**Background**

A rental firm lends assembly equipment by the month to small electronics makers. It needs a desktop pick and place machine with four nozzles for prototypes and short runs. Customers' staff change often, and the machine moves to a new site several times a year. The firm already owns tape feeders, both pneumatic and electric.

**Goals**

- Place 4,000 parts an hour within 0.05 mm, from small chips to ICs of 20 g.
- Offer 56 feeder stations, at least ten of them with power for electric feeders, and one JEDEC tray (322.6 x 135.9 mm).
- Take boards from 50 x 50 to 300 x 220 mm, loaded by hand.
- Keep screen, keyboard and mouse on the machine. Their support takes a hand leaning on it with 100 N.
- Cost about EUR 6,000 to build, without feeders, at 200 machines a year.

**Constraints**

- At most 1,050 mm wide, 1,050 mm deep and 800 mm high, without feeders and without screen, keyboard, mouse and their support. Separate units may stand beside it.
- At most 200 kg complete, since the customers' benches carry no more.
- One 230 V outlet, 750 W. Workshop air at 0.5 MPa.
- Indoors, 15 to 30 °C.
- The feeders stand on a flat sole at 16 mm pitch. A 4 mm pin lies 20 mm above the sole at the nose, and another 10 mm below it at a shoulder 104 mm behind the nose. The air port is 80 mm behind the nose, and a hook grips 20 mm below the sole.
- An emergency stop takes the power off everything that moves a nozzle. When power fails, no nozzle may drop onto the board.
- A forklift moves the machine between sites, and two people can draw it forward on its bench.

The designer's answer:

## What 4,000 parts an hour asks

Four parts a trip leave 3.6 s. I budget two long moves, seven dips of a nozzle and five short moves. At 0.8 m/s and 10 m/s², 300 mm takes 0.3/0.8 + 0.8/10 = 0.46 s. A dip takes about 0.22 s and a short move 0.11 s. The trip is then 0.9 + 1.5 + 0.6 = 3.0 s, without stops over the upward camera; parts that need such a check take longer. This is an estimate, to be tested.

## Fitting 56 stations on a bench

| Choice | Taken | Rejected, and why |
|---|---|---|
| Stations | 26 in front, 30 behind | One row of 56 spans 880 mm instead of 464, so the machine would be over 1,300 mm wide |
| Motion | Bridge moves over a fixed board | With a moving board, the head could not reach both banks, whose pick lines lie 425 mm apart |
| Bed | Aluminium plate, 52 kg | Steel of the same size weighs 151 kg; granite needs 30 bonded inserts in the slab alone |
| Long axes | Ball screws | Belts are cheaper, but stretch outside the motor encoder's loop |
| Bridge drive | One screw, at the left | A second screw and motor would stop the far end lagging, but add a whole drive to the cost |

The upward camera takes the middle of the front bank, which costs four stations. The bed is 840 x 680 x 45 mm, with a 530 mm wide bay at each end for the feeder plates. The side beams stand 35 mm outboard of the frame posts, so their weight goes almost straight down to the feet.

## Screws that must not whip

A 20 mm lead needs 2,400 rpm at 0.8 m/s. The 12 mm screw has a 10 mm root and runs 648 mm between bearings. Fixed at one end and supported at the other, it is good for 15.1 x 10⁷ x 10 / 648² = 3,600 rpm. A 10 mm lead would need 4,800 rpm.

Bridge and head weigh about 15 kg, so 10 m/s² takes 150 N, plus what rotor and screw need. At 1.2 N m, the motor gives 2π x 1.2 x 0.9 / 0.02 = 340 N. That holds to about half the top speed, so acceleration must ease off above it, which adds a few hundredths of a second to a long move. The coupling carries 3 N m against the motor's 2 N m. Two angular contact bearings fix each screw at the motor; the far end slides 0.4 mm each way as it warms.

Both axes share motor, coupling, bearings and drive bracket, which serves the cost aim. Travel is 552 mm in Y and 532 mm in X, and urethane bumpers end it.

## Keeping the bridge square

The left rail lies against a shoulder, and the right one follows the bridge. Pins in the left end plate lie against the left blocks, and dowels set the beam on both end plates. The beam is 100 x 22 mm. Under a 4.2 kg head it sags 42 x 650³ / (48 x 69,000 x 88,700) = 0.04 mm between its end plates, which the sprung nozzles take up.

## Four nozzles in 64 mm

Each nozzle needs a 20 mm motor, so a 16 mm pitch is impossible. At 32 mm, the row would be 96 mm long, and all four nozzles would share only 436 mm of X travel for 464 mm of stations. I take 21.3 mm: the outer two stand exactly four stations apart and can pick together.

**Up and down.** A stepper and a belt (40 mm a turn) move each slide 32 mm on a miniature rail. A spring lifts the slide when power fails: 0.148 N/mm x 26.5 mm = 3.9 N at the top, against 1.7 N of weight. At the bottom it pulls 8.7 N. Pushing down against it at 20 m/s² takes 8.7 - 1.7 + 3.4 = 10.4 N of the rated 15 N.

**Turning.** A hollow-shaft stepper turns the nozzle directly. A 20 g part, 20 mm square, needs about 1 mN m to reach 1,400°/s in 0.03 s; the motor gives 12. A lip seal would eat into that, so a floating bronze ring seals the vacuum by a narrow gap.

**Holding.** If 70 of the pump's 80 kPa reach the nozzle, the 3.2 mm mouth of the IC nozzle holds 0.56 N. A 20 g part weighs 0.2 N, so it must travel at about half the acceleration.

## Materials and processes at 200 a year

Tooling for castings or mouldings would not pay, so the shapes suit milling, laser and brake.

| Pieces | Material | Process and what it asks |
|---|---|---|
| Slab, side beams | Aluminium 6061-T6 | Milled, painted; 11 mm radii in the bay corners |
| Bridge beam and end plates, head plate, slides, feeder plates, clamp jaws | Aluminium 6061-T6 | Milled, anodised |
| Tray plate, camera bracket | Aluminium 5052-H32 | Laser; one bend in the bracket |
| Housing | Aluminium 5052-H32 | Laser, brake, powder coat; steel would add 14 kg |
| Pump box, head cover | Steel DC01 | Laser, brake, powder coat |
| Frame, screen stand | Steel S235 | Sawn tube and laser-cut plate, welded |
| Keyboard and mouse shelves | Aluminium 6061-T6 | Milled, powder coat |
| Handles | Stainless 304 | Bent rod |
| Spindle seals | Phosphor bronze | Turned, reamed |

Rails, screws, motors, supplies, valves, cameras, pump and computer are bought.

## Leads, air and the stop button

One cable chain runs from a shelf beside the left beam to the bridge, and a second from there to the head. They carry power, data, earth, blow-off air and vacuum. The pump stands in its own box, which keeps its shaking off the bed. The stop button drops a contactor that cuts both the 48 V for the long axes and the 24 V for head and valves.

## Building and servicing it

The frame goes on the floor pan, the feet with their sleeves under it, and the shell over it. The electrics are wired on a tray and lowered in before the bed closes the top. Feeder plates, board clamp and tray follow, then rails, bridge, Y screw and its chain, head, X screw and its chain, and last stand and feeders. Each screw's supports are tightened with the nut run up to them, so they line up with the rail. The rear panel comes off to reach the controller, and nozzles pull out by hand.

## Check against the brief

| Target | Verdict |
|---|---|
| 4,000 parts an hour | To be tested; estimate 3.0 s a trip without camera checks. Parts lie too loosely in their tape for 0.05 mm without one, and 0.6 s a trip is left for four; their time has to be worked out |
| 0.05 mm | To be tested; one encoder count is 20/4,000 = 0.005 mm |
| 20 g parts | Not shown: at half acceleration, lifting takes 0.4 of the 0.56 N, but sideways the 4 mm tip needs a friction of 0.1/0.36 = 0.28. If a test shows less, a wider cup must replace it |
| 56 stations, ten powered; JEDEC tray | Met: 56, with 13 sockets; one tray |
| Feeders' sole, pins, port and hook | Met: holes 20 mm above and 10 mm below the sole, ports 80 mm behind the nose, a 20 mm plate ending 1 mm short of the shoulder |
| Boards 50 x 50 to 300 x 220 mm | Met: the jaws are 340 mm long and open from 14 to 253 mm |
| 100 N on screen or shelves | Met, as S235 yields at 235 MPa: at the mouse shelf's corner, the worse desk bearer sees 343 N x 157 mm / 465 mm³ = 116 MPa at its rear access hole; at the screen's top edge, the post sees 100 N x 289 mm / 293 mm³ = 99 MPa |
| EUR 6,000 | Not costed, which must be done before release; aluminium bed, single bridge screw and shared drive parts serve it |
| 1,050 x 1,050 x 800 mm | Met: about 921 x 901 x 755, with the X chain at its right end; 800 - 755 = 45 mm of height is left for the guard |
| 200 kg | Missed with all feeders loaded: about 168 kg with pump box, stand and the 26 front feeders; 30 more behind, of 0.65 kg each, bring it to about 188 kg before any tape. The 12 kg left are not surely enough for tape and guard, even with the housing of aluminium. Pockets under the slab must make up for the rest; the pockets' depth, and the stiffness they cost, have to be worked out |
| 230 V, 750 W | Not surely met: (238 + 336)/0.88 + 80 = 732 W, with efficiency and axis current assumed. The draw has to be measured; above 750 W, the axis drives must be set to less current. The pump box has its own mains inlet, so a splitter lead is packed with the machine and feeds both from one outlet |
| 0.5 MPa air | Met: it feeds the feeder valves directly, and the blow-off through a regulator |
| 15 to 30 °C | To be tested; the bed grows 0.010 mm per °C between reference mark and far board corner, so the mark must be read again as it warms, and with it two marks far apart on the board, which show the growth |
| Emergency stop | Met, by the contactor; whether one is enough, as it can weld shut, the risk assessment must show. Head and valves draw up to 7.4 A, and a contact of the button carries only 5 A, so their 24 V runs through a 16 A pole of the contactor too |
| Nozzles stay up | To be tested against the motors' detent |
| Forklift | Met: 52 mm sleeves on the feet hold the floor pan 74 mm above the bench; without them the gap would be 22 mm, too low for forks. The 2 mm pan alone would give way between the posts, so a steel bar under each frame tie, 1 mm above the pan, takes the lift. If one bar took all 200 kg, forks at 300 mm centres would load it and its tie to 981 N x 192 mm / 1,670 mm³ = 113 MPa, against a yield of 235 MPa. Forks 100 mm wide fit at up to 430 mm centres |
| Drawn by two people | To be tested; about 320 N a handle at 200 kg and a friction of 0.33. That is a hard pull, so the feet need slippery glides, which the model lacks |

Weak spots, of which I accept only the first:

- The rightmost nozzle misses the leftmost station of the rear and front banks by 7 mm, and the tray's left column by 5 mm. The IC nozzle, second from the left, reaches them all.
- The bridge is driven at one end. With the head far right, 63 N m of yaw at full acceleration puts 0.8 kN on each left block, so settling time needs testing. If it is too long, the right end needs a screw of its own.
- The gantry has no guard besides the stop button. That needs a risk assessment before customers use it. A clear hood must close it in, with a switch that acts like the stop button; its gaps at the feeders and its cost have to be worked out.

To the buyer: the model that follows still lacks the hood, the lighter slab and the feet's glides. Please hold its release until all three are in; without them, people or benches could come to harm.

design.py (build123d, millimetres) builds the pieces and their assembly, and ends with product, the parts list, where each made piece names the folder of its shop programs. Its other words: bodies: what moves as one, the first standing still; joins: how the copies of a body hold; joints: a tree, each at 0 in the pose drawn; after: joints that move first; holds_by: the pair that keeps a setting, or hand, or load; loose: taken away before the rest moves; stops: copies that meet at the end of a range; couples: gears, screws, belts and cables; springs: their two ends; cables: drawn only; order: each copy with the way it comes from, and how far; show: about six seconds of the product at work; beside: lies by the product; yearly: how many are made in a year; spec: the ratings, loads, sizes and flows of such a product; drives: what moves each axis; tools: tool points with their payload; unit: two parts of one bought reducer or screw. Part 1 of 6:

FILE: design.py
import functools
import math

from build123d import *


UP, DOWN, LEFT, RIGHT, FRONT, BACK = (0, 0, 1), (0, 0, -1), (-1, 0, 0), (1, 0, 0), (0, -1, 0), (0, 1, 0)
SIDES = (-1, 1)
CUT = Mode.SUBTRACT

# ISO metric screws: pitch, clearance hole, counterbore, cap head, key
PITCH = {2: 0.4, 3: 0.5, 4: 0.7, 5: 0.8, 6: 1.0, 8: 1.25}
CLEAR = {2: 2.4, 3: 3.4, 4: 4.5, 5: 5.5, 6: 6.6, 8: 9.0}
COUNTERBORE = {3: 6.5, 4: 8.0, 5: 10.0}
CAP_HEAD = {2: 3.8, 3: 5.5, 4: 7.0, 5: 8.5, 6: 10.0, 8: 13.0}
KEY = {2: 1.5, 3: 2.5, 4: 3.0, 5: 4.0, 6: 5.0, 8: 6.0}
CLINCH_HOLE, CLINCH_BODY, CLINCH_SHANK = {3: 4.2, 4: 5.4}, {3: (6.3, 1.5), 4: (7.9, 2)}, 0.9
LEAD_IN, EDGE_BREAK, DOWEL_FIT = 0.4, 0.3, 0.02
STATION = 16  # feeder pitch

BED_Z, SLAB_W, SLAB_D, SLAB_T = 280, 840, 680, 45
BAY_X, BAY_W, FRONT_BAY, REAR_BAY_Y, BAY_R = 17, 530, 150, 560, 11
BEAM_X, BEAM_W, BEAM_H, BEAM_Y0, BEAM_Y1 = 390, 40, 130, 30, 760
FOOT_Y0, FOOT_Y1, UNDERCUT, UNDERCUT_R = 130, 645, 52, 20
BEAM_BOLT_Y, BEAM_DOWEL_Y, DOWEL_SLOT = (170, 315, 460, 605), (240, 535), 9  # the second dowel of a pair stands in a slot
STONE_BEVEL = 1.5
POST_X, POST_Y = 355, (46, 634)
POSTS = [(s * POST_X, y) for s in SIDES for y in POST_Y]
BEAM_TOP, BEAM_INNER, BEAM_OUTER = BED_Z + BEAM_H, BEAM_X - BEAM_W / 2, BEAM_X + BEAM_W / 2

# Frame and floor pan
PAN_Z, PAN_T, PAN_LIP, PAN_CORNER = 22, 2, 30, 22
FLOOR_Z = PAN_Z + PAN_T
PAD_W, PAD_T, POST_W, POST_WALL, RUNNER_W, TIE_W, TUBE_WALL = 40, 8, 30, 3, 25, 20, 2
POST_L = BED_Z - SLAB_T - FLOOR_Z - 2 * PAD_T
RUNNER_Z, RUNNER_L, TIE_Y, TIE_L = 50, POST_Y[1] - POST_Y[0] - POST_W, (195, 485), 2 * POST_X - RUNNER_W
FORK_ROOM, FOOT_SLEEVE_D, FORK_BAR_H = 52, 36, 15  # the machine's other heights count from FORK_ROOM above the bench, the pump box's from the bench

# Housing
SHELL_T, SHELL_X, SHELL_Y0, SHELL_Y1, SHELL_Z0, SHELL_Z1, SHELL_R = 1.5, 418, 3, 677, 4, 234.5, 25
SKIRT_Z, SKIRT_X, SKIRT_RUN = 23, 268, 35  # just above the pan's underside, so that forks don't press on the edges
WELL_Z, WELL_D, REAR_T, REAR_LIP = 105, 147, 2, 26
SIDE_SCREW_Y, SIDE_SCREW_Z, REAR_SCREW_Y, REAR_SCREW_Z, PAN_REAR_X = (70, 340, 610), 40, 661, (80, 200), (-150, 150)
BUTTON_X, LAMP_Z, BUTTON_Z, BUTTON_HOLE, LAMP_HOLE = -323, 190, (166, 125, 82), 22.3, 8.2
BUTTON_PLATE, BUTTON_PLATE_Z, BUTTON_PLATE_T = (104, 160), 118, 1
HANDLE_D, HANDLE_SPAN, HANDLE_H, HANDLE_R, HANDLE_TAP = 8, 102, 34, 14, 10
HANDLE_X, HANDLE_Z = (BAY_X - 211, BAY_X + 211), 42
BACKING = (130, 20, 4)  # behind each front handle
PUMP_SOCKET, PUMP_SOCKET_HOLE, AIR_PORTS, AIR_HOLE = (100, 100), 20.3, ((100, 62), (128, 62)), 12.3
ELBOW_OUT, ELBOW_L = 11, 15
GROMMET_HOLE, HARNESS_AT, SCREEN_LEAD_AT, REAR_LEAD_AT, WELL_LEAD_Z = 26, (530, 195), (400, 195), (-300, 205), 150
INLET_AT, INLET_HOLE, FAN_AT, FAN_HOLES, VENT, LEAD_SLIT = (-300, 150), (28, 48), (350, 150), 71.5, (4, 60), 8

# Electrics on a tray that is wired before the slab goes on, with the controller behind the rear panel: centre, then length, width and height
CHASSIS_W, CHASSIS_Y, CHASSIS_T, LUG, LUG_X, KEEPER_X = 670, (185, 560), 2, (30, 20, 6), 300, 342
CHASSIS_Z = RUNNER_Z + TIE_W / 2
UNIT_Z = CHASSIS_Z + CHASSIS_T
ELECTRICS = {"48 V supply": ((200, 275), (215, 115, 30)), "24 V supply": ((200, 402), (215, 115, 30)), "Contactor": ((-140, 280), (45, 70, 60)), "USB hub": ((-290, 380), (70, 40, 18)),
             "Air distributor": ((-295, 535), (70, 36, 25))}
DRIVE_AT, DRIVE_SIZE = ((-10, 280), (-10, 410)), (118, 76, 34)
CONTROLLER_AT, CONTROLLER = (-170, 455), (150, 100)
EARTH_AT, SHELL_EARTH, REAR_EARTH, TRAY_EARTH, STUD_HOLE = (-300, 600), (600, 150), (-300, 80), (70, 480), 4
FRAME_BOND, SLAB_BOND, BOND_TAP, EARTH_WASHER_T = (RUNNER_W / 2 - POST_X + LUG[0] / 2, 575), (-315, 560), 10, 0.5
BOARD_T, BOARD_EDGE, BOARD_HOLE, SPACER_D, SPACER_H = 1.6, 5, 3.2, 6, 8
CONTROLLER_PLUGS = {**{name: (15 * (k - 4), -35) for k, name in enumerate(("stop", "pause", "start", "lamp", "pump", "light", "hub", "contactor", "Y drive"))},
                    **{name: (17 * (k - 3.5), 35) for k, name in enumerate(("head", "rear bus", "front bus", "24 V", "Y home", "USB", "fan", "X drive"))}, "stop 24 V": (0, 0)}

# Size 20 profile rails (HGR20) and blocks (HGH20CA)
RAIL_W, RAIL_H, RAIL_PITCH, RAIL_SEAT = 20, 17.5, 60, 9
RAIL_SHOULDER, RAIL_ROOM = 2, 1  # the left Y rail and the X rail are screwed down against a shoulder; the right Y rail follows the bridge
BLOCK_W, BLOCK_L, BLOCK_H, BLOCK_HOLES = 44, 77.5, 30, (36, 32)
Y_RAIL_Y0, Y_RAIL_L, Y_RAIL_FIRST, Y_RAIL_HOLES = 35, 726, 37, 12
X_RAIL_X0, X_RAIL_L, X_RAIL_FIRST, X_RAIL_HOLES = -278, 615, 8, 11

# Ball screw drives, measured along the screw from the motor face
SCREW_D, SCREW_LEAD, SCREW_STARTS, BALL_TRACK, RUN_OUT, AXIS_H = 12, 20, 4, (3, 1), 8, 24
NUT_D, NUT_L, NUT_FLANGE_T, NUT_HOLE = 24, 50, 10, 16 / math.sqrt(2)
FLANGE_W, FLANGE_T, MOTOR_HOLES, MOTOR_SPIGOT = 58, 10, 47.14, 38.1  # NEMA 23
BRACKET_W, BRACKET_BASE, BOSS_START, BOSS_END, BOSS_TOP, BOSS_SEAT = 48, 4, 57, 85, 20, 10
BRACKET_SCREWS, BRACKET_SCREW_Y = (35, 63), 18
FIXED_D, FIXED_W, FLOAT_D, FLOAT_W, FLOAT_GRIP, THROAT_D = 26, 8, 22, 7, 0.02, 20  # bearings 7000 and 608
RING_PROUD, LOCK_NUT_H = 0.2, 8  # the outer rings stand proud of their seat, so that the retainer clamps them
END_FLOAT = 0.4  # each way; the screw's far end slides in its bearing as beam and screw warm up
RETAINER_W, RETAINER_T, RETAINER_HOLE, SLEEVE_D, SLEEVE_BORE, SLEEVE_L = 36, 3, 13, 14, 10.1, 14
COUPLING_AT, COUPLING_D, COUPLING_L, BUMPER_D, BUMPER_L = 13, 32, 32, 24, 18
SUPPORT_T, SUPPORT_W, SUPPORT_EARS, EAR_H, EAR_SCREW, SUPPORT_SCREW = 14, 34, 62, 34, 24, 9
Y_SCREW_X, Y_SCREW_Z, Y_MOTOR_Y = -BEAM_INNER + AXIS_H, 371, BEAM_Y1 + FLANGE_T
X_MOTOR_X, X_SUPPORT_X, RISER_H, RISER_X0, RISER_L = -368, 338, 36, 15, 70
Y_SCREW_L, X_SCREW_L = Y_MOTOR_Y - BEAM_Y0 - FLOAT_W, X_SUPPORT_X + SUPPORT_T - FLOAT_W - X_MOTOR_X
FLAG_T, FLAG_HOLES, FLAG_REACH, FLAG_DROP, SENSOR_HOLES = 1, 12, 46, 30, 19

# Bridge, measured from the X screw's plane and the top of the Y blocks
BRIDGE_Y, BRIDGE_Z = 650, BEAM_TOP + BLOCK_H
Y_BLOCKS, END_T, END_Y0, END_Y1, LEFT_END_X, RIGHT_END_X, END_X = (-16, 62), 10, -54, 92, -312, 338, 412
WING_X, WING_Y0, WING_Y1 = -474, 14, 50
CROSS_X0, CROSS_X1, CROSS_Y0, CROSS_Y1, CROSS_Z0, CROSS_TOP = -368, 366, -15, 85, -2, 20
CROSS_SCREWS = [(-355, 30), (-355, 56), (-325, 43), (356, 36), (356, 72)]
RISER_SCREWS = [(x, y) for x in (-322, -292) for y in (-3, 14)]
BLOCK_PIN_Y, CROSS_DOWELS = (2, 80), [(-340, -5), (-340, 75), (358, 54)]  # pins against the left blocks and dowels in the beam hold X square to Y
BRIDGE_BOND = (-BEAM_X, sum(Y_BLOCKS) / 2)
NUT_BRACKET_Y, NUT_BRACKET_T, NUT_BRACKET_X, NUT_BRACKET_DROP, NUT_BRACKET_SCREW, Y_FLAG_X = -34, 24, (-20, 27), 33, 10, 12
JUNCTION_AT, JUNCTION, JUNCTION_PLUGS = (-364, -40), (76, 28), {"in": (-10, 0), "out": (5, 0), "X home": (16, 0)}
X_SENSOR_X, Y_SENSOR_Y = -269, 671
X_SCREW_Z = CROSS_TOP + RISER_H + AXIS_H

# Cable chains, 15 x 40 inside
CHAIN_W, CHAIN_H, CHAIN_PITCH, CHAIN_END, CHAIN_SCREW = 50, 22, 28, 24, (15, 16)
Y_CHAIN_X, Y_CHAIN_FIXED, Y_CHAIN_LOOP, Y_CHAIN_MOVING, Y_CHAIN_R = -448, 445, 370, 668, 75
X_CHAIN_Y, X_CHAIN_FIXED, X_CHAIN_LOOP, X_CHAIN_MOVING, X_CHAIN_R = 59, 80, 168, -50, 80
SHELF_Z, SHELF_W, SHELF_Y0, SHELF_Y1, SHELF_T, SHELF_LIP, SHELF_SCREW_Y, FILTER_AT = 300, 66, 95, 720, 2, 22, (200, 400, 600), (-464, 695)

# Head, measured from the middle of the plate's face at the height of the X block's top
HEAD_X, HEAD_Y, HEAD_Z = -80, 582, BRIDGE_Z + CROSS_TOP + BLOCK_H
NOZZLE_PITCH, NOZZLE_Y, TIP_Z = 4 * STATION / 3, -27, -135  # the outer two nozzles stand four stations apart, and pick at once
COLUMNS = [(k - 1.5) * NOZZLE_PITCH for k in range(4)]
PLATE_T, PLATE_W, PLATE_TOP_W, PLATE_Z0, PLATE_Z1, PLATE_WAIST, PLATE_RECESS = 10, 84, 100, -90, 166, 76, 4
SCREW_Y, SCREW_Z = BRIDGE_Y - HEAD_Y, BRIDGE_Z + X_SCREW_Z - HEAD_Z
CARRIAGE_W, CARRIAGE_T, CARRIAGE_Y1, CARRIAGE_H, CARRIAGE_WALL, NUT_BOSS = 52, 12, 97, 50, 12, (24, 44)
PLATE_SCREWS, PLATE_DOWELS = [(s * NOZZLE_PITCH, z) for s in SIDES for z in (20, 42)], [(0, 20), (0, 42)]
CARRIAGE_LIP, USB_WAY, SENSOR_WAY = 4, (22, 11), (11, 5)  # the ways pass a USB-A and a JST PH plug
Z_RAIL_Z, Z_RAIL_L, Z_RAIL_PITCH, Z_BLOCK_Z, Z_BLOCK_L, Z_BLOCK_H, Z_BLOCK_HOLES = -26, 60, 20, -12, 29, 10, (15, 10)  # MGN9C
Z_RAIL_W, Z_BLOCK_BODY, Z_RIB, SLIDE_LIP, LIP_RAMP = 9, (19, 20), (3, 1.5, 56), (0.8, 1.5), 4  # each rail lies against a rib of the plate, and each slide's lip against its block
Z_UP, Z_DOWN, STOP_W = 2, 30, 6
STOP_Z = (Z_BLOCK_Z - Z_BLOCK_L / 2 - Z_DOWN - STOP_W / 2, Z_BLOCK_Z + Z_BLOCK_L / 2 + Z_UP + STOP_W / 2)
IDLER_Z, Z_MOTOR_Z, Z_MOTOR_HOLES, Z_MOTOR_SPIGOT, BELT_TAKE_UP = 20, (100, 140, 100, 140), 26, 22, 2  # NEMA 14
PULLEY_D, BELT_T, BELT_Y, BELT_W, BELT_SQUEEZE = 12.2, 1.4, -5, 6, 0.25  # GT2, 20 teeth
CLAMP_FACE = PULLEY_D / 2 + BELT_T - BELT_SQUEEZE
SLIDE_W, SLIDE_T, SLIDE_Z0, SLIDE_Z1, SLIDE_FOOT, SLIDE_NECK, SLIDE_WINDOW = 20, 5.5, -93, 78, 4, 4, (7, 40)
SLIDE_Y = -Z_BLOCK_H - SLIDE_T
R_MOTOR_L, R_MOTOR_HOLES, R_MOTOR_SPIGOT, SPINDLE_D = 30, 16, 15, 5  # NEMA 8
R_MOTOR_Z = SLIDE_Z0 + SLIDE_FOOT
SWIVEL_Z, SWIVEL_W, SWIVEL_H, SWIVEL_FRONT, SWIVEL_SCREW = R_MOTOR_Z + R_MOTOR_L, 18, 20, 8, (6.5, 8)
GAP_RING_D, GAP_RING_L, GAP_RING_PLAY, GAP_RING_FLOAT = 9, 5, 0.03, (0.3, 0.1)  # seals by its narrow gap, and leaks under 0.6 l/min; it floats sideways and endways
HOLDER_Z, HOLDER_D, HOLDER_L, HOLDER_SEAT, HOLDER_PLAY, HOLDER_SCREW, STEM_D = -123, 10, 26, 12, 0.02, 20, 4
STEM_PLAY, STEM_GROOVE, STEM_SEAL_Z = 0.03, (2.4, 1.4), 5  # an O-ring 2.5 x 1 seals the nozzle and holds it
BELT_CLAMP_Z, BELT_CLAMP_H, BELT_CLAMP_T, BELT_CLAMP_SCREW = 70, 16, 2, 4
SPRING_POST_Z, SPRING_Y, SPRING_D, SPRING_WIRE, SPRING_COILS, SPRING_FREE, POST_STUD = 60, -21, 5, 0.6, 90, 66, 10
SPRING_Z, Z_SENSOR_Z = SPRING_POST_Z + 1.5, -72
SPRING_L = PLATE_Z1 - POST_STUD - SPRING_Z
CAMERA_Y, CAMERA_D, CAMERA_CLAMP, CAMERA_CLAMP_Z, CAMERA_SCREW_X = 32, 22, (36, 40, 14), -83, 13
DECK_T, DECK_Y0, DECK_Y1, DECK_TONGUE, DECK_TONGUE_Y1, DECK_SCREW_X, DECK_TAP = 8, -50, 104, 80, 153, (-34, -10, 10, 34), 9
MANIFOLD_Y, MANIFOLD, GALLERY, GALLERY_D, MANIFOLD_PORT_X, MANIFOLD_SCREW_X = -37, (76, 22, 22), (5, 9), 5, 24, 8
VALVE_X, VALVE_SCREW = [(k - 1.5) * 17 for k in range(4)], 6
BLOW_VALVE_W, BLOW_INLET, HEAD_BOND = 16, (16, 38), (-2, 110)
HEAD_BOARD_AT, HEAD_BOARD, FRONT_SLOT_Y, REAR_SLOT_Y, SENSOR_LEAD_Z = (0, 42), (98, 96), -11, 96, -73.5
HEAD_PLUGS = {"in": (0, 26), "blow": (0, -31), **{f"{name}{k + 1}": (x, y) for name, xs, y in (("R", (-32, -18, 18, 32), -39), ("valve ", (-24, -11, 11, 24), -31), ("Z", (-30, -10, 10, 30), 36), ("sensor ", (-30, -18, 18, 30), 29)) for k, x in enumerate(xs)}}
CHAIN_BLOCK_Y, CHAIN_BLOCK_X = SCREW_Y + X_CHAIN_Y, X_CHAIN_MOVING - CHAIN_SCREW[0] - HEAD_X
CHAIN_BLOCK_H = PLATE_Z1 - (2 * X_CHAIN_R + CHAIN_H - BLOCK_H)
COVER_T, COVER_FRONT, COVER_FACE, COVER_W, COVER_BEVEL, COVER_BACK = 1, -54, 86, 108, 18, 106
COVER_TOP, COVER_KNEE, COVER_CHIN, COVER_TUCK, COVER_SCREW_Y, SLIT_Z, SLIT_PITCH = 213, -52, -104, 11, (-10, 90), 200, 10

# Feeder stations
NOSE_Y, PORT_BACK, PORT_D, PORT_GRIP, PORT_L, PORT_BORE = (150, 535), 80, 10, 0.04, 6, 3
PORT_SEAL, PORT_SEAL_SEAT = (4, 1.5), (6.8, 1.2)  # an O-ring in each port, which the feeder's sole squeezes by a fifth
REAR_STATIONS = [s * (STATION / 2 + STATION * k) for s in SIDES for k in range(15)]
FRONT_STATIONS = sorted(x for x in REAR_STATIONS if abs(x) > 2 * STATION)
BASE_W, BASE_T, BASE_EDGE, BASE_EAR, EAR_R, FRONT_BASE, REAR_BASE = 528, 20, 103, 18, 7, (149, 5), (561, 665)  # both bases end the same way behind their nose bars
HANGER_X, HANGER_Y, HANGER, HANGER_HOLES = 275, (53, 617), (52, 94, 10), (41, 76)
BAR_X, BAR_L, BAR_T, BAR_H, BAR_FLANGE, BAR_FLANGE_T, BAR_SCREW_X, PIN_Z = 25, 608, 20, 35, 12, 4, (-296, 0, 296), 20
FRONT_BANK_X, REAR_BANK_X, BANK_SCREW, BANK_SPAN = 136, 120, (88, -6), (-11, 25)
LATCH_GROOVE, LATCH_DEPTH, TAIL_PIN_Z, TAIL_PIN_HOLE, PIN_DEPTH = (5, 12), 1, -10, 4.2, 11  # a feeder's barb under the base and its second pin in the base's edge
STRIP_Y, STRIP, STRIP_SCREW = 138, (206, 14, 12), 88  # sockets for the electric feeders
LIGHT_Y, LIGHT_D, LIGHT_H, LIGHT_SEAT, LIGHT_BORE, LIGHT_SCREW_R = 83, 60, 55, (52, 12), 36, 24
LIGHT_SCREWS = [(LIGHT_SCREW_R * math.cos(math.radians(a)), LIGHT_SCREW_R * math.sin(math.radians(a))) for a in (30, 150, 270)]
EYE_W, EYE_TOP, EYE_BRACKET, EYE_BRACKET_T, EYE_SCREW = 42, -45, (40, 26, 72), 2, (10, 38)

# Board clamp and tray
CLAMP_X, JAW_L, JAW_H, FIXED_JAW_Y, FIXED_JAW_T, JAW_LIP, JAW_LEDGE, JAW_SCREW_X = 92, 340, 48, 201, 13, (14, 8), 3, 151
JAW_Y, JAW_T, JAW_GAP, ROD_X, ROD_Z, ROD_D, ROD_Y0, ROD_Y1, JAW_GROOVES = 339, 8, 4, 125, 20, 10, 191, 501, range(-85, 114, 33)
JAW_SCREW_Y, JAW_HOLE_Y, JAW_HOLE_X = -8, -11, (11, 22)
BUSH_D, BUSH_L, BUSH_FLANGE, BUSH_HOLE = 19, 29, 6, 14.5 / math.sqrt(2)  # LMK10UU
LOCK_L, LOCK_T, LOCK_Z0, LOCK_Z1, LINK_X, ROD_STAND_T, ROD_STAND_HOLES = 274, 14, 10, 36, 95, 14, 32
JAW_STROKE, LINK_D, LINK_HOLE, WASHER_T = (-2, JAW_LEDGE / 2), 6.8, 7, {4: 0.8, 5: 1}  # wide open, the jaws still carry the board on half a ledge
LOCK_Y = JAW_Y - BUSH_FLANGE + BUSH_L + JAW_STROKE[1]
JAW_SPRING_D, JAW_SPRING_WIRE, JAW_SPRING_COILS, JAW_SPRING_FREE = 9, 0.8, 7, 25.5  # 17 N on the board from the two
JAW_SPRING_L = LOCK_Y - JAW_Y - JAW_T
LINK_L = JAW_SPRING_L + LOCK_T - JAW_STROKE[0]
WORK_BOARD, WORK_X = (200, 144), 23
TRAY_AT, TRAY, TRAY_PLATE, TRAY_PLATE_T, TRAY_POST_D, TRAY_POST_H, TRAY_POSTS = (-158, 336), (135.9, 315, 7.6), (150, 329), 4, 12, 38, (100, 260)  # JEDEC
TRAY_TAB, TRAY_POCKETS, POCKET_PITCH, TRAY_STOP_D, TRAY_PLAY = (92, 3.8, 2.5), (9, 22), 13.8, 6, 0.6
TRAY_STOPS = ([(s * (TRAY[0] + TRAY_STOP_D + TRAY_PLAY) / 2, y) for s in SIDES for y in (-50, 45)]
              + [(x, s * (TRAY[1] + TRAY_STOP_D + TRAY_PLAY) / 2) for s in SIDES for x in (-60, 60)])  # beside the end tabs
MARK_AT, MARK = (-68, 482), (24, 16, 48)

# Pump box
PUMP_AT, PUMP_BOX, PUMP_T, PUMP_BEVEL, PUMP_FOOT, PUMP_LIP = (-540, 224), (200, 146, 222), 1.5, 20, 3, 20
VENT_Z, VENT_ROWS, VENT_STEP, VENT_PITCH, VENT_D, VENT_SLOT = 20, 10, 15.8, 27, 4, 17
LID_SOCKET, LID_SOCKET_HOLE, LID_FITTING, GAUGE_HOLE, HOOD_SCREW = (-33, -49), (28, 20), (42, -50), 50.4, (50, 15)
PUMP_UNIT, TANK_UNIT, PUMP_LEAD_AT, HOOD_EARTH = ((-35, 0), (100, 110, 120)), ((58, 0), (60, 110, 150)), (62, 180), (-58, 162)
FUSE_AT, PUMP_EARTH, BACK_VENT_Z, PUMP_SILL = (-60, 175), (21.5, 40), 100, 12

# Computer stand, measured from the foot of its post
STAND_AT, STAND_TURN, STAND_W, STAND_T, STAND_DROP, STAND_KNEE, STAND_L, STAND_LEAN = (690, 104, 280), -30, 110, 4, 52, 42, 185, 35
ARM, ARM_END, WALL_PLATE, WALL_SCREWS, WALL_SHIFT, WALL_Z = (30, 40), 48, (8, 132, 60), (60, 24), (38, 24), BED_Z - SLAB_T / 2
BEARER_X, BEARER_L, BEARER_SCREWS, ACCESS_HOLE = 38, 150, (-50, -135), 9
DESK, DESK_Y, MOUSE_SHELF, MOUSE_AT, SHELF_PLATE_T, SHELF_RIM, SHELF_DISH, SHELF_R, DESK_HOLE = (428, 162), -95, (246, 180), (100, -117, -90), 10, 5, 2, 22, (28, -27, 22)
MOUSE_HANGER_X, MOUSE_HANGER_W, MOUSE_HANGER_Y, MOUSE_HANGER_T, MOUSE_SCREWS = 130, 120, -18, 4, (40, -48, -100)
MOUSE_GROOVE, MOUSE_GROOVE_AT, MOUSE_GROOVE_L, MOUSE_GROOVE_SPAN = (3, 0.5), (14, 13), (166, 124), 184
SCREEN, SCREEN_RISE, VESA = (388, 28, 258), 124, 75
FERRITE_AT = (-74, -8, 24)

WORLD = Pos(0, 0, FORK_ROOM)
BED = WORLD * Pos(0, 0, BED_Z)
BRIDGE = WORLD * Pos(0, BRIDGE_Y, BRIDGE_Z)
HEAD = WORLD * Pos(HEAD_X, HEAD_Y, HEAD_Z)
Y_DRIVE = WORLD * Location(Plane((Y_SCREW_X, Y_MOTOR_Y, Y_SCREW_Z), x_dir=FRONT, z_dir=RIGHT))
X_DRIVE = BRIDGE * Pos(X_MOTOR_X, 0, X_SCREW_Z)
Y_NUT = WORLD * Location(Plane((Y_SCREW_X, BRIDGE_Y + NUT_BRACKET_Y, Y_SCREW_Z), x_dir=BACK, z_dir=RIGHT))
X_NUT = HEAD * Pos(-NUT_BOSS[0] / 2, SCREW_Y, SCREW_Z)
Y_CHAIN = WORLD * Location(Plane((Y_CHAIN_X, Y_CHAIN_FIXED, SHELF_Z), x_dir=FRONT, z_dir=UP))
X_CHAIN = BRIDGE * Pos(X_CHAIN_FIXED, X_CHAIN_Y, CROSS_TOP)
STAND = WORLD * Pos(*STAND_AT) * Rot(0, 0, STAND_TURN)
LEAN = Pos(0, 0, STAND_KNEE) * Rot(-STAND_LEAN, 0, 0)
PUMP = Pos(*PUMP_AT, 0)
CLAMP = BED * Pos(CLAMP_X, 0, 0)
SLIDES = [HEAD * Pos(x, 0, 0) for x in COLUMNS]
ARM_Y = STAND_T + ARM[0] / 2
ARM_START = (SLAB_W / 2 + WALL_PLATE[0] - STAND_AT[0] + ARM_Y * math.sin(math.radians(STAND_TURN))) / math.cos(math.radians(STAND_TURN))
WALL_Y = round((STAND * Pos(ARM_START, ARM_Y, 0)).position.Y) + WALL_SHIFT[0]


# ---------------------------------------------------------------- features

def facing(at, way):
    """A place on a face; its z points out of the face."""
    return Location(Plane(at, x_dir=BACK if way[0] else RIGHT, z_dir=way))


def grid(a, b):
    """The four corners of a centred rectangle."""
    return [(s * a / 2, t * b / 2) for s in SIDES for t in SIDES]


def block(x0, x1, y0, y1, z0, z1, mode=Mode.ADD):
    with Locations(((x0 + x1) / 2, (y0 + y1) / 2, (z0 + z1) / 2)):
        Box(abs(x1 - x0), abs(y1 - y0), abs(z1 - z0), mode=mode)


def bosses(d, spots, way, height):
    with Locations(*[facing(p, way) for p in spots]):
        Cylinder(d / 2, height, align=(Align.CENTER, Align.CENTER, Align.MIN))


def holes(d, spots, way, depth, lead_in=0):
    with Locations(*[facing(p, way) for p in spots]):
        Cylinder(d / 2, depth, align=(Align.CENTER, Align.CENTER, Align.MAX), mode=CUT)
        if lead_in:
            Cone(d / 2, d / 2 + lead_in, lead_in, align=(Align.CENTER, Align.CENTER, Align.MAX), mode=CUT)


def tapped(m, spots, way, depth):
    """Blind threads; the tap drill goes three pitches deeper."""
    holes(m, spots, way, depth)
    holes(round(m - PITCH[m] + 0.01, 1), spots, way, depth + 3 * PITCH[m])


def counterbored(m, spots, way, depth, sunk):
    holes(CLEAR[m], spots, way, depth)
    holes(COUNTERBORE[m], spots, way, sunk)


def countersunk(m, spots, way, depth):
    holes(CLEAR[m], spots, way, depth, lead_in=(2.24 * m - CLEAR[m]) / 2)


def outline(plane, corners):
    """A sketch through corners (u, v), or (u, v, radius) where they are rounded."""
    with BuildSketch() as shape:
        Polygon(*[c[:2] for c in corners], align=None)
        for u, v, radius in (c for c in corners if len(c) == 3):
            fillet(shape.vertices().sort_by_distance((u, v, 0))[0], radius)
    return plane * shape.sketch


def prism(axis, corners, a, b, mode=Mode.ADD):
    """An outline in the two other coordinates, extruded along the axis from a to b."""
    plane, way = {"X": (Plane.YZ.offset(a), RIGHT), "Y": (Plane.XZ.offset(-a), BACK), "Z": (Plane.XY.offset(a), UP)}[axis]
    extrude(outline(plane, corners), b - a, dir=way, mode=mode)


def rectangle(w, h, r=0, at=(0, 0)):
    return [(at[0] + s * w / 2, at[1] + t * h / 2, r)[:3 if r else 2] for s, t in ((-1, -1), (1, -1), (1, 1), (-1, 1))]


def octagon(w, cut):
    h = w / 2
    return [(h, cut - h), (h, h - cut), (h - cut, h), (cut - h, h), (-h, h - cut), (-h, cut - h), (cut - h, -h), (h - cut, -h)]


def hexagon(flats):
    return [(flats / math.sqrt(3) * math.cos(k * math.pi / 3), flats / math.sqrt(3) * math.sin(k * math.pi / 3)) for k in range(6)]


def slots(length, width, spots, way, depth, angle=0):
    with BuildSketch(*[Plane(facing(p, way)) for p in spots]) as shape:
        SlotOverall(length, width, rotation=angle)
    extrude(shape.sketch, -depth, mode=CUT)


def folded(line, t, r):
    """The section of a bent sheet: one face follows the line, the metal lies to its left, r is the inside radius."""
    ways = [(Vector(*b) - Vector(*a)).normalized() for a, b in zip(line, line[1:])]
    near, far = [], []
    for k, p in enumerate(line):
        a, b = ways[max(k - 1, 0)], ways[min(k, len(ways) - 1)]
        shift = Vector(-a.Y - b.Y, a.X + b.X) * (t / (1 + a.dot(b)))
        turn = a.cross(b).Z
        radii = [(), ()] if abs(turn) < 1e-6 else [(r + t,), (r,)] if turn > 0 else [(r,), (r + t,)]
        near.append((*p, *radii[0]))
        far.append((p[0] + shift.X, p[1] + shift.Y, *radii[1]))
    return near + far[::-1]


def turned(profile, axis="Z"):
    """A revolved outline of (radius, height) corners."""
    plane, about = (Plane.XZ, Axis.Z) if axis == "Z" else (Plane.YX, Axis.X)
    revolve(outline(plane, profile), about)


def ring(bore, d, a, b):
    return [(bore / 2, a), (d / 2, a), (d / 2, b), (bore / 2, b)]


def board_holes(size):
    return grid(size[0] - 2 * BOARD_EDGE, size[1] - 2 * BOARD_EDGE)


def moved(spots, at, *z):
    return [(at[0] + x, at[1] + y, *z) for x, y in spots]


def unit_screws(at, size):
    return moved([(s * (size[0] / 2 - 12), s * (size[1] / 2 - 12)) for s in SIDES], at)


# Hole patterns that two pieces share
Y_RAIL_SCREWS = [Y_RAIL_Y0 + Y_RAIL_FIRST + RAIL_PITCH * k for k in range(Y_RAIL_HOLES)]
X_RAIL_SCREWS = [X_RAIL_X0 + X_RAIL_FIRST + RAIL_PITCH * k for k in range(X_RAIL_HOLES)]
BEAM_BOLTS = [(s * BEAM_X, y) for s in SIDES for y in BEAM_BOLT_Y]
BEAM_DOWELS = [(s * BEAM_X, y) for s in SIDES for y in BEAM_DOWEL_Y]
HANGERS = [(BAY_X + s * HANGER_X, y) for y in HANGER_Y for s in SIDES]
HANGER_SCREWS = [p for at in HANGERS for p in moved(grid(*HANGER_HOLES), at)]
BAR_SCREW_Y = BAR_T + BAR_FLANGE / 2
BAR_SCREWS = [(BAR_X + x, y) for x in BAR_SCREW_X for y in (NOSE_Y[0] + BAR_SCREW_Y, NOSE_Y[1] - BAR_SCREW_Y)]
JAW_SCREWS = [(CLAMP_X + s * JAW_SCREW_X, FIXED_JAW_Y + JAW_SCREW_Y) for s in SIDES]
ROD_STANDS = [(CLAMP_X + s * ROD_X, ROD_Y1 - ROD_STAND_T / 2) for s in SIDES]
ROD_STAND_SCREWS = [(x + s * ROD_STAND_HOLES / 2, y) for x, y in ROD_STANDS for s in SIDES]
TRAY_SCREWS = moved(grid(*TRAY_POSTS), TRAY_AT)
SLAB_THREADS = [(5, [(x, y) for x, y in HANGER_SCREWS if abs(x - BAY_X) > HANGER_X] + ROD_STAND_SCREWS, 12), (4, BAR_SCREWS + JAW_SCREWS + TRAY_SCREWS + [MARK_AT], 14)]
WALL_BOLTS = [(WALL_Y + WALL_SHIFT[1] + y, WALL_Z + z) for y, z in grid(*WALL_SCREWS)]
UNIT_SCREWS = [p for at, size in [*ELECTRICS.values(), *[(at, DRIVE_SIZE) for at in DRIVE_AT]] for p in unit_screws(at, size)]
LUGS = [(s * LUG_X, TIE_Y[1] + (TIE_W + LUG[1]) / 2) for s in SIDES]
HANDLE_SCREWS = [x + s * HANDLE_SPAN / 2 for x in HANDLE_X for s in SIDES]
BLOCK_SCREWS = {s: [(s * BEAM_X + x, at + y) for at in Y_BLOCKS for y, x in grid(*BLOCK_HOLES)] for s in SIDES}
BLOCK_PINS = [(BLOCK_W / 2 + 2 - BEAM_X, y) for y in BLOCK_PIN_Y]
SUPPORT_SCREWS = [(X_SUPPORT_X + SUPPORT_T / 2, s * SUPPORT_SCREW) for s in SIDES]
NUT_BRACKET_SCREWS = [(Y_SCREW_X + s * NUT_BRACKET_SCREW, NUT_BRACKET_Y + NUT_BRACKET_T / 2) for s in SIDES]
CONTROLLER_HOLES = board_holes(CONTROLLER) + [(0, s * (CONTROLLER[1] / 2 - BOARD_EDGE)) for s in SIDES]
JUNCTION_HOLES = [(s * (JUNCTION[0] / 2 - 2 * BOARD_EDGE), 0) for s in SIDES]
Y_CHAIN_FIXED_SCREWS = [(Y_CHAIN_X + s * CHAIN_SCREW[1], Y_CHAIN_FIXED + CHAIN_SCREW[0]) for s in SIDES]
Y_CHAIN_MOVING_SCREWS = [(Y_CHAIN_X + s * CHAIN_SCREW[1], Y_CHAIN_MOVING + CHAIN_SCREW[0] - BRIDGE_Y) for s in SIDES]
X_CHAIN_FIXED_SCREWS = [(X_CHAIN_FIXED - CHAIN_SCREW[0], X_CHAIN_Y + s * CHAIN_SCREW[1]) for s in SIDES]
X_CHAIN_MOVING_SCREWS = [(CHAIN_BLOCK_X, CHAIN_BLOCK_Y + s * CHAIN_SCREW[1]) for s in SIDES]
Y_SENSOR_Z = Y_SCREW_Z - NUT_BRACKET_DROP - FLAG_T / 2
X_SENSOR_Y = CARRIAGE_Y1 + FLAG_T / 2 - SCREW_Y
Z_RAIL_SCREWS = [(x, Z_RAIL_Z + k * Z_RAIL_PITCH) for x in COLUMNS for k in (-1, 0, 1)]
STOP_SCREWS = [(s * NOZZLE_PITCH, z) for z in STOP_Z for s in SIDES]
Z_MOTOR_SCREWS = [p for at in zip(COLUMNS, Z_MOTOR_Z) for p in moved(grid(Z_MOTOR_HOLES, Z_MOTOR_HOLES), at)]
DECK_SCREWS = [(x, PLATE_T - (PLATE_T - PLATE_RECESS) / 2) for x in DECK_SCREW_X]
MANIFOLD_PORTS = [(s * MANIFOLD_PORT_X, s * GALLERY[0]) for s in SIDES]
FRONT_BANKS = [(s * FRONT_BANK_X, NOSE_Y[0] - PORT_BACK) for s in SIDES]
REAR_BANKS = [(s * REAR_BANK_X, NOSE_Y[1] + PORT_BACK) for s in SIDES]
BANK_HOLES = [(s * BANK_SCREW[0], BANK_SCREW[1]) for s in SIDES]
STRIP_SCREWS = [(FRONT_BANK_X + s * STRIP_SCREW, STRIP_Y) for s in SIDES]
DESK_SCREWS = [(s * BEARER_X, y) for s in SIDES for y in BEARER_SCREWS]
HANGING_SCREWS, MOUSE_SHELF_SCREWS = ([(MOUSE_HANGER_X + s * MOUSE_SCREWS[0], y) for s in SIDES] for y in MOUSE_SCREWS[1:])
PUMP_SCREWS = unit_screws(*PUMP_UNIT) + unit_screws(*TANK_UNIT)


# ---------------------------------------------------------------- bed

def make_slab():
    w, left, right = SLAB_W / 2, BAY_X - BAY_W / 2, BAY_X + BAY_W / 2
    with BuildPart() as slab:
        prism("Z", [(-w, 0, 2), (left, 0, 2), (left, FRONT_BAY, BAY_R), (right, FRONT_BAY, BAY_R), (right, 0, 2), (w, 0, 2),
                    (w, SLAB_D, 2), (right, SLAB_D, 2), (right, REAR_BAY_Y, BAY_R), (left, REAR_BAY_Y, BAY_R), (left, SLAB_D, 2), (-w, SLAB_D, 2)], -SLAB_T, 0)
        chamfer(slab.edges().group_by(Axis.Z)[-1], STONE_BEVEL)
        holes(CLEAR[8], moved(POSTS + BEAM_BOLTS, (0, 0), 0), UP, SLAB_T)
        holes(6 - DOWEL_FIT, moved(BEAM_DOWELS, (0, 0), 0), UP, 12, LEAD_IN)
        holes(5.8, moved(BEAM_DOWELS, (0, 0), 0), UP, 15)
        for m, spots, depth in SLAB_THREADS:
            tapped(m, moved(spots, (0, 0), 0), UP, depth)
        tapped(6, [(w, y, z - BED_Z) for y, z in WALL_BOLTS], RIGHT, 16)
        tapped(4, [(*SLAB_BOND, -SLAB_T)], DOWN, BOND_TAP)
    return slab.part


def make_beam(driven):
    """A side beam on its foot; the left one also carries the Y drive and the chain shelf."""
    top, seat, (round_y, slot_y) = BEAM_H + RAIL_SHOULDER, RAIL_W / 2 + RAIL_ROOM, BEAM_DOWEL_Y
    with BuildPart() as beam:
        prism("X", [(FOOT_Y0, 0), (FOOT_Y1, 0), (FOOT_Y1, UNDERCUT, UNDERCUT_R), (BEAM_Y1, UNDERCUT), (BEAM_Y1, top), (BEAM_Y0, top), (BEAM_Y0, UNDERCUT), (FOOT_Y0, UNDERCUT, UNDERCUT_R)], -BEAM_W / 2, BEAM_W / 2)
        chamfer(beam.faces().filter_by(Axis.X).edges(), STONE_BEVEL)
        block(-seat, RAIL_W / 2 if driven else seat, BEAM_Y0, BEAM_Y1, BEAM_H, top, CUT)
        tapped(5, [(0, y, BEAM_H) for y in Y_RAIL_SCREWS], UP, 13)
        tapped(8, [(0, y, 0) for y in BEAM_BOLT_Y], DOWN, 18)
        holes(6 + DOWEL_FIT, [(0, round_y, 0)], DOWN, 12, LEAD_IN)
        holes(5.8, [(0, round_y, 0)], DOWN, 15)
        slots(DOWEL_SLOT, 6 + DOWEL_FIT, [(0, slot_y, 0)], DOWN, 12, 90)
        if driven:
            z = Y_SCREW_Z - BED_Z
            tapped(4, [(BEAM_W / 2, Y_MOTOR_Y - along, z + s * BRACKET_SCREW_Y) for along in BRACKET_SCREWS for s in SIDES], RIGHT, 12)
            tapped(4, [(BEAM_W / 2, BEAM_Y0 + SUPPORT_T / 2, z + s * EAR_SCREW) for s in SIDES], RIGHT, 12)
            tapped(3, [(BEAM_W / 2, Y_SENSOR_Y + s * SENSOR_HOLES / 2, Y_SENSOR_Z - BED_Z) for s in SIDES], RIGHT, 8)
            tapped(4, [(-BEAM_W / 2, y, SHELF_Z - BED_Z + SHELF_LIP / 2 + 2) for y in SHELF_SCREW_Y], LEFT, 10)
    return beam.part


def make_left_beam():
    return make_beam(True)


def make_right_beam():
    return make_beam(False)


def make_chain_shelf():
    with BuildPart() as shelf:
        prism("Y", folded([(-SHELF_W, -SHELF_T), (0, -SHELF_T), (0, SHELF_LIP)], SHELF_T, SHELF_T), SHELF_Y0, SHELF_Y1)
        fillet(shelf.edges().filter_by(Axis.Z).group_by(Axis.X)[0], 5)
        holes(CLEAR[4], [(0, y, SHELF_LIP / 2 + 2) for y in SHELF_SCREW_Y], RIGHT, SHELF_T)
        holes(CLEAR[4], moved(Y_CHAIN_FIXED_SCREWS, (BEAM_OUTER, 0), 0), UP, SHELF_T)
        holes(GROMMET_HOLE, [(Y_CHAIN_X + BEAM_OUTER, HARNESS_AT[0], 0)], UP, SHELF_T)
        holes(AIR_HOLE, moved([FILTER_AT], (BEAM_OUTER, 0), 0), UP, SHELF_T)
    return shelf.part


# ---------------------------------------------------------------- frame and housing

def make_tube(w, h, wall, length):
    with BuildPart() as tube:
        prism("Z", rectangle(w, h, 1.5 * wall), 0, length)
        prism("Z", rectangle(w - 2 * wall, h - 2 * wall, wall / 2), 0, length, CUT)
    return tube.part


def make_frame_post():
    with BuildPart() as post:
        add(make_tube(POST_W, POST_W, POST_WALL, POST_L))
        holes(4, [(POST_W / 2, 0, POST_L / 2)], RIGHT, POST_WALL)  # vent for welding
    return post.part


def make_frame_runner():
    return make_tube(RUNNER_W, RUNNER_W, TUBE_WALL, RUNNER_L)


def make_frame_tie():
    return make_tube(TIE_W, TIE_W, TUBE_WALL, TIE_L)


def make_fork_bar():
    """Lies under a tie, just clear of the floor pan, and takes the lift of the forks."""
    return make_tube(TIE_W, FORK_BAR_H, TUBE_WALL, TIE_L)


def make_frame_pad():
    with BuildPart() as pad:
        prism("Z", rectangle(PAD_W, PAD_W, 4), 0, PAD_T)
        holes(8, [(0, 0, PAD_T)], UP, PAD_T)
    return pad.part


def make_tray_lug():
    """Two take the electrics tray's screws; two more lie over its front corners, and one takes the frame's earth lead."""
    with BuildPart() as lug:
        prism("Z", rectangle(*LUG[:2], 1), 0, LUG[2])
        holes(4, [(0, 0, 0)], DOWN, LUG[2])
    return lug.part


def make_electrics_tray():
    y0, y1 = CHASSIS_Y
    with BuildPart() as tray:
        prism("Z", rectangle(CHASSIS_W, y1 - y0, 3, (0, (y0 + y1) / 2)), 0, CHASSIS_T)
        holes(CLEAR[4], moved(UNIT_SCREWS + LUGS, (0, 0), 0), DOWN, CHASSIS_T)
        holes(CLINCH_HOLE[3], moved(CONTROLLER_HOLES, CONTROLLER_AT, 0), DOWN, CHASSIS_T)
        holes(STUD_HOLE, [(*TRAY_EARTH, 0)], DOWN, CHASSIS_T)
        slots(100, 25, [(0, y1 - 30, CHASSIS_T)], UP, CHASSIS_T)  # grip
    return tray.part


def make_floor_pan():
    x, y0, y1, bend = SHELL_X - SHELL_T, SHELL_Y0 + SHELL_T, SHELL_Y1 - REAR_T, 2 * PAN_T
    lip = bend + PAN_CORNER + 2
    with BuildPart() as pan:
        prism("Z", rectangle(2 * (x - bend), y1 - y0 - 2 * bend, PAN_CORNER, (0, (y0 + y1) / 2)), 0, PAN_T)
        prism("Y", folded([(-x, PAN_LIP), (-x, 0), (x, 0), (x, PAN_LIP)], PAN_T, PAN_T), y0 + lip, y1 - lip)
        prism("X", folded([(y0, PAN_LIP), (y0, 0), (y1, 0), (y1, PAN_LIP)], PAN_T, PAN_T), lip - x, x - lip)
        holes(CLEAR[8], moved(POSTS, (0, 0), 0), DOWN, PAN_T)
        holes(STUD_HOLE, [(*EARTH_AT, 0)], DOWN, PAN_T)
        holes(CLEAR[4], [(at, y0, HANDLE_Z - PAN_Z) for at in HANDLE_SCREWS], FRONT, PAN_T)
        holes(CLINCH_HOLE[4], [(at, y1, SIDE_SCREW_Z - PAN_Z) for at in PAN_REAR_X], BACK, PAN_T)
        for s in SIDES:
            holes(CLINCH_HOLE[4], [(s * x, y, SIDE_SCREW_Z - PAN_Z) for y in SIDE_SCREW_Y], (s, 0, 0), PAN_T)
    return pan.part


def make_shell():
    x, y = SHELL_X, SHELL_Y0
    with BuildPart() as shell:
        prism("Z", folded([(-x, SHELL_Y1), (-x, y), (x, y), (x, SHELL_Y1)], SHELL_T, SHELL_R - SHELL_T), SHELL_Z0, SHELL_Z1)
        block(BAY_X - BAY_W / 2, BAY_X + BAY_W / 2, y, y + SHELL_T, WELL_Z, SHELL_Z1, CUT)
        prism("Y", [(-SKIRT_X - SKIRT_RUN, SHELL_Z0), (SKIRT_X + SKIRT_RUN, SHELL_Z0), (SKIRT_X, SKIRT_Z), (-SKIRT_X, SKIRT_Z)], y, y + SHELL_T, CUT)
        holes(BUTTON_HOLE, [(BUTTON_X, y, z) for z in BUTTON_Z], FRONT, SHELL_T)
        holes(LAMP_HOLE, [(BUTTON_X, y, LAMP_Z)], FRONT, SHELL_T)
        holes(CLEAR[4], [(at, y, HANDLE_Z) for at in HANDLE_SCREWS], FRONT, SHELL_T)
        for s in SIDES:
            holes(CLEAR[4], [(s * x, at, SIDE_SCREW_Z) for at in SIDE_SCREW_Y] + [(s * x, REAR_SCREW_Y, z) for z in REAR_SCREW_Z], (s, 0, 0), SHELL_T)
        holes(PUMP_SOCKET_HOLE, [(-x, *PUMP_SOCKET)], LEFT, SHELL_T)
        holes(STUD_HOLE, [(-x, *SHELL_EARTH)], LEFT, SHELL_T)
        holes(AIR_HOLE, [(-x, *at) for at in AIR_PORTS], LEFT, SHELL_T)
        holes(GROMMET_HOLE, [(-x, *HARNESS_AT)], LEFT, SHELL_T)
        holes(GROMMET_HOLE, [(x, *SCREEN_LEAD_AT)], RIGHT, SHELL_T)
        slots(VENT[1], VENT[0], [(x, 200 + 3 * VENT[0] * k, 110) for k in range(12)], RIGHT, SHELL_T, 90)  # air inlet
    return shell.part


def make_rear_panel():
    x, y = SHELL_X - SHELL_T, SHELL_Y1
    with BuildPart() as panel:
        prism("Z", folded([(x, y - REAR_LIP), (x, y), (-x, y), (-x, y - REAR_LIP)], REAR_T, REAR_T), SKIRT_Z, SHELL_Z1)
        block(BAY_X - BAY_W / 2, BAY_X + BAY_W / 2, y - REAR_T, y, WELL_Z, SHELL_Z1, CUT)
        prism("Y", rectangle(*INLET_HOLE, 1, INLET_AT), y - REAR_T, y, CUT)
        holes(GROMMET_HOLE, [(REAR_LEAD_AT[0], y, REAR_LEAD_AT[1])], BACK, REAR_T)
        block(REAR_LEAD_AT[0] - LEAD_SLIT / 2, REAR_LEAD_AT[0] + LEAD_SLIT / 2, y - REAR_T, y, REAR_LEAD_AT[1], SHELL_Z1, CUT)  # the panel comes off without unthreading the Y drive's leads
        holes(CLEAR[4], [(a, y, z) for a, z in moved(grid(FAN_HOLES, FAN_HOLES), FAN_AT)] + [(a, y, SIDE_SCREW_Z) for a in PAN_REAR_X], BACK, REAR_T)
        holes(STUD_HOLE, [(REAR_EARTH[0], y, REAR_EARTH[1])], BACK, REAR_T)
        slots(VENT[1], VENT[0], [(FAN_AT[0], y, FAN_AT[1] + 7 * k) for k in range(-4, 5)], BACK, REAR_T)
        for s in SIDES:
            holes(CLINCH_HOLE[4], [(s * x, REAR_SCREW_Y, z) for z in REAR_SCREW_Z], (s, 0, 0), REAR_T)
    return panel.part


def make_well():
    """The liner of a feeder bay: floor, two cheeks and a back wall, open toward -y."""
    t, w, high = SHELL_T, BAY_W / 2 + SHELL_T, SHELL_Z1 - WELL_Z
    with BuildPart() as well:
        prism("Y", folded([(-w, high), (-w, -t), (w, -t), (w, high)], t, t), 0, WELL_D - 2 * t)
        prism("X", folded([(0, -t), (WELL_D, -t), (WELL_D, high)], t, t), 2 * t - w, w - 2 * t)
        holes(GROMMET_HOLE, [(0, WELL_D, WELL_LEAD_Z - WELL_Z)], BACK, t)
    return well.part


def make_button_plate():
    with BuildPart() as plate:
        prism("Z", rectangle(*BUTTON_PLATE, 6), 0, BUTTON_PLATE_T)
        holes(BUTTON_HOLE, [(0, z - BUTTON_PLATE_Z, 0) for z in BUTTON_Z], DOWN, BUTTON_PLATE_T)
        holes(LAMP_HOLE, [(0, LAMP_Z - BUTTON_PLATE_Z, 0)], DOWN, BUTTON_PLATE_T)
    return plate.part

def make_handle():
    with BuildPart() as handle:
        with BuildLine(Plane.XZ):
            FilletPolyline((-HANDLE_SPAN / 2, 0), (-HANDLE_SPAN / 2, HANDLE_H), (HANDLE_SPAN / 2, HANDLE_H), (HANDLE_SPAN / 2, 0), radius=HANDLE_R)
        with BuildSketch(Plane((-HANDLE_SPAN / 2, 0, 0))):
            Circle(HANDLE_D / 2)
        sweep()
        tapped(4, [(s * HANDLE_SPAN / 2, 0, 0) for s in SIDES], DOWN, HANDLE_TAP)
    return handle.part


def make_handle_backing():
    with BuildPart() as backing:
        prism("Z", rectangle(*BACKING[:2], 3), 0, BACKING[2])
        holes(CLEAR[4], [(s * HANDLE_SPAN / 2, 0, 0) for s in SIDES], DOWN, BACKING[2])
    return backing.part


def make_sleeve(d, bore, length):
    with BuildPart() as sleeve:
        turned(ring(bore, d, 0, length))
    return sleeve.part


def make_spacer(d, bore, length):
    with BuildPart() as spacer:
        turned(ring(bore, d, 0, length))
        chamfer(spacer.edges().filter_by(GeomType.CIRCLE).group_by(SortBy.RADIUS)[-1], EDGE_BREAK)
    return spacer.part


def make_board_spacer():
    return make_spacer(SPACER_D, CLEAR[3], SPACER_H)


def make_foot_sleeve():
    """The foot nut clamps it against the floor pan, so that the long stud can't bend."""
    return make_spacer(FOOT_SLEEVE_D, CLEAR[8], FORK_ROOM)


def make_board(size, spots):
    with BuildPart() as board:
        prism("Z", rectangle(*size), 0, BOARD_T)
        holes(BOARD_HOLE, moved(spots, (0, 0), 0), DOWN, BOARD_T)
    return board.part


def make_controller_board():
    return make_board(CONTROLLER, CONTROLLER_HOLES)


def make_junction_board():
    return make_board(JUNCTION, JUNCTION_HOLES)


def make_head_board():
    return make_board(HEAD_BOARD, board_holes(HEAD_BOARD))


# ---------------------------------------------------------------- ball screw drives

def make_drive_bracket():
    """Motor flange and fixed bearing seat in one piece."""
    w, face = BRACKET_W / 2, BOSS_END - RING_PROUD
    with BuildPart() as bracket:
        block(0, FLANGE_T, -FLANGE_W / 2, FLANGE_W / 2, -FLANGE_W / 2, FLANGE_W / 2)
        prism("Z", [(FLANGE_T, -FLANGE_W / 2), (BOSS_START, -w), (BOSS_START, w), (FLANGE_T, FLANGE_W / 2)], -AXIS_H, BRACKET_BASE - AXIS_H)
        block(BOSS_START, face, -w, w, -AXIS_H, BOSS_TOP)
        holes(MOTOR_SPIGOT + 0.1, [(0, 0, 0)], LEFT, FLANGE_T, LEAD_IN)
        holes(4, [(0, *p) for p in grid(MOTOR_HOLES, MOTOR_HOLES)], LEFT, FLANGE_T)
        holes(3.3, [(0, *p) for p in grid(MOTOR_HOLES, MOTOR_HOLES)], LEFT, FLANGE_T + 4 * PITCH[4])  # the tap drill runs on into the base
        holes(FIXED_D, [(face, 0, 0)], RIGHT, 2 * FIXED_W - RING_PROUD, LEAD_IN)
        holes(THROAT_D, [(face, 0, 0)], RIGHT, face - BOSS_START)
        tapped(3, [(face, *p) for p in grid(2 * RETAINER_HOLE, 2 * RETAINER_HOLE)], RIGHT, 8)
        holes(CLEAR[4], [(BRACKET_SCREWS[0], s * BRACKET_SCREW_Y, -AXIS_H) for s in SIDES], DOWN, BRACKET_BASE)
        counterbored(4, [(BRACKET_SCREWS[1], s * BRACKET_SCREW_Y, BOSS_TOP) for s in SIDES], UP, BOSS_TOP + AXIS_H, BOSS_SEAT)
    return bracket.part


def make_bearing_retainer():
    with BuildPart() as retainer:
        prism("Z", rectangle(RETAINER_W, RETAINER_W, 3), 0, RETAINER_T)
        holes(THROAT_D, [(0, 0, 0)], DOWN, RETAINER_T)
        holes(CLEAR[3], moved(grid(2 * RETAINER_HOLE, 2 * RETAINER_HOLE), (0, 0), 0), DOWN, RETAINER_T)
    return retainer.part


def make_bearing_sleeve():
    return make_spacer(SLEEVE_D, SLEEVE_BORE, SLEEVE_L)


def floating_seat():
    holes(FLOAT_D - FLOAT_GRIP, [(SUPPORT_T, 0, 0)], RIGHT, FLOAT_W + 1, LEAD_IN)
    holes(THROAT_D, [(SUPPORT_T, 0, 0)], RIGHT, SUPPORT_T)


def make_y_support():
    w, ear, top = SUPPORT_W / 2, SUPPORT_EARS / 2, EAR_H - AXIS_H
    with BuildPart() as support:
        prism("X", [(-ear, -AXIS_H), (ear, -AXIS_H), (ear, top), (w, top), (w, BOSS_TOP - 1), (-w, BOSS_TOP - 1), (-w, top), (-ear, top)], 0, SUPPORT_T)
        floating_seat()
        holes(CLEAR[4], [(SUPPORT_T / 2, s * EAR_SCREW, top) for s in SIDES], UP, EAR_H)
    return support.part


def make_x_support():
    w, foot = SUPPORT_W / 2, -AXIS_H - RISER_H
    with BuildPart() as support:
        prism("X", [(-w, foot), (w, foot), (w, w, 4), (-w, w, 4)], 0, SUPPORT_T)
        floating_seat()
        tapped(5, [(SUPPORT_T / 2, s * SUPPORT_SCREW, foot) for s in SIDES], DOWN, 12)
    return support.part


def make_riser():
    with BuildPart() as riser:
        block(RISER_X0, RISER_X0 + RISER_L, -BRACKET_W / 2, BRACKET_W / 2, 0, RISER_H)
        tapped(4, [(x, s * BRACKET_SCREW_Y, RISER_H) for x in BRACKET_SCREWS for s in SIDES], UP, 12)
        tapped(5, moved(RISER_SCREWS, (-X_MOTOR_X, 0), 0), DOWN, 12)
    return riser.part


def make_nut_bracket():
    top = BRIDGE_Z - Y_SCREW_Z
    with BuildPart() as bracket:
        block(*NUT_BRACKET_X, 0, NUT_BRACKET_T, -NUT_BRACKET_DROP, top)
        holes(NUT_D + 0.1, [(0, 0, 0)], FRONT, NUT_BRACKET_T, LEAD_IN)
        tapped(4, [(x, 0, z) for x, z in grid(2 * NUT_HOLE, 2 * NUT_HOLE)], FRONT, 12)
        tapped(5, [(s * NUT_BRACKET_SCREW, NUT_BRACKET_T / 2, top) for s in SIDES], UP, 14)
        tapped(3, [(Y_FLAG_X, (NUT_BRACKET_T + s * FLAG_HOLES) / 2, -NUT_BRACKET_DROP) for s in SIDES], DOWN, 6.5)
    return bracket.part


def make_home_flag():
    with BuildPart() as flag:
        prism("Z", [(-5, 5, 2), (-5, -5, 2), (FLAG_HOLES + 5, -5, 2), (FLAG_REACH - 14, -FLAG_DROP, 1), (FLAG_REACH, -FLAG_DROP, 1), (FLAG_REACH, 12 - FLAG_DROP, 2), (FLAG_HOLES + 10, 5, 2)], 0, FLAG_T)
        holes(CLEAR[3], [(0, 0, 0), (FLAG_HOLES, 0, 0)], DOWN, FLAG_T)
    return flag.part
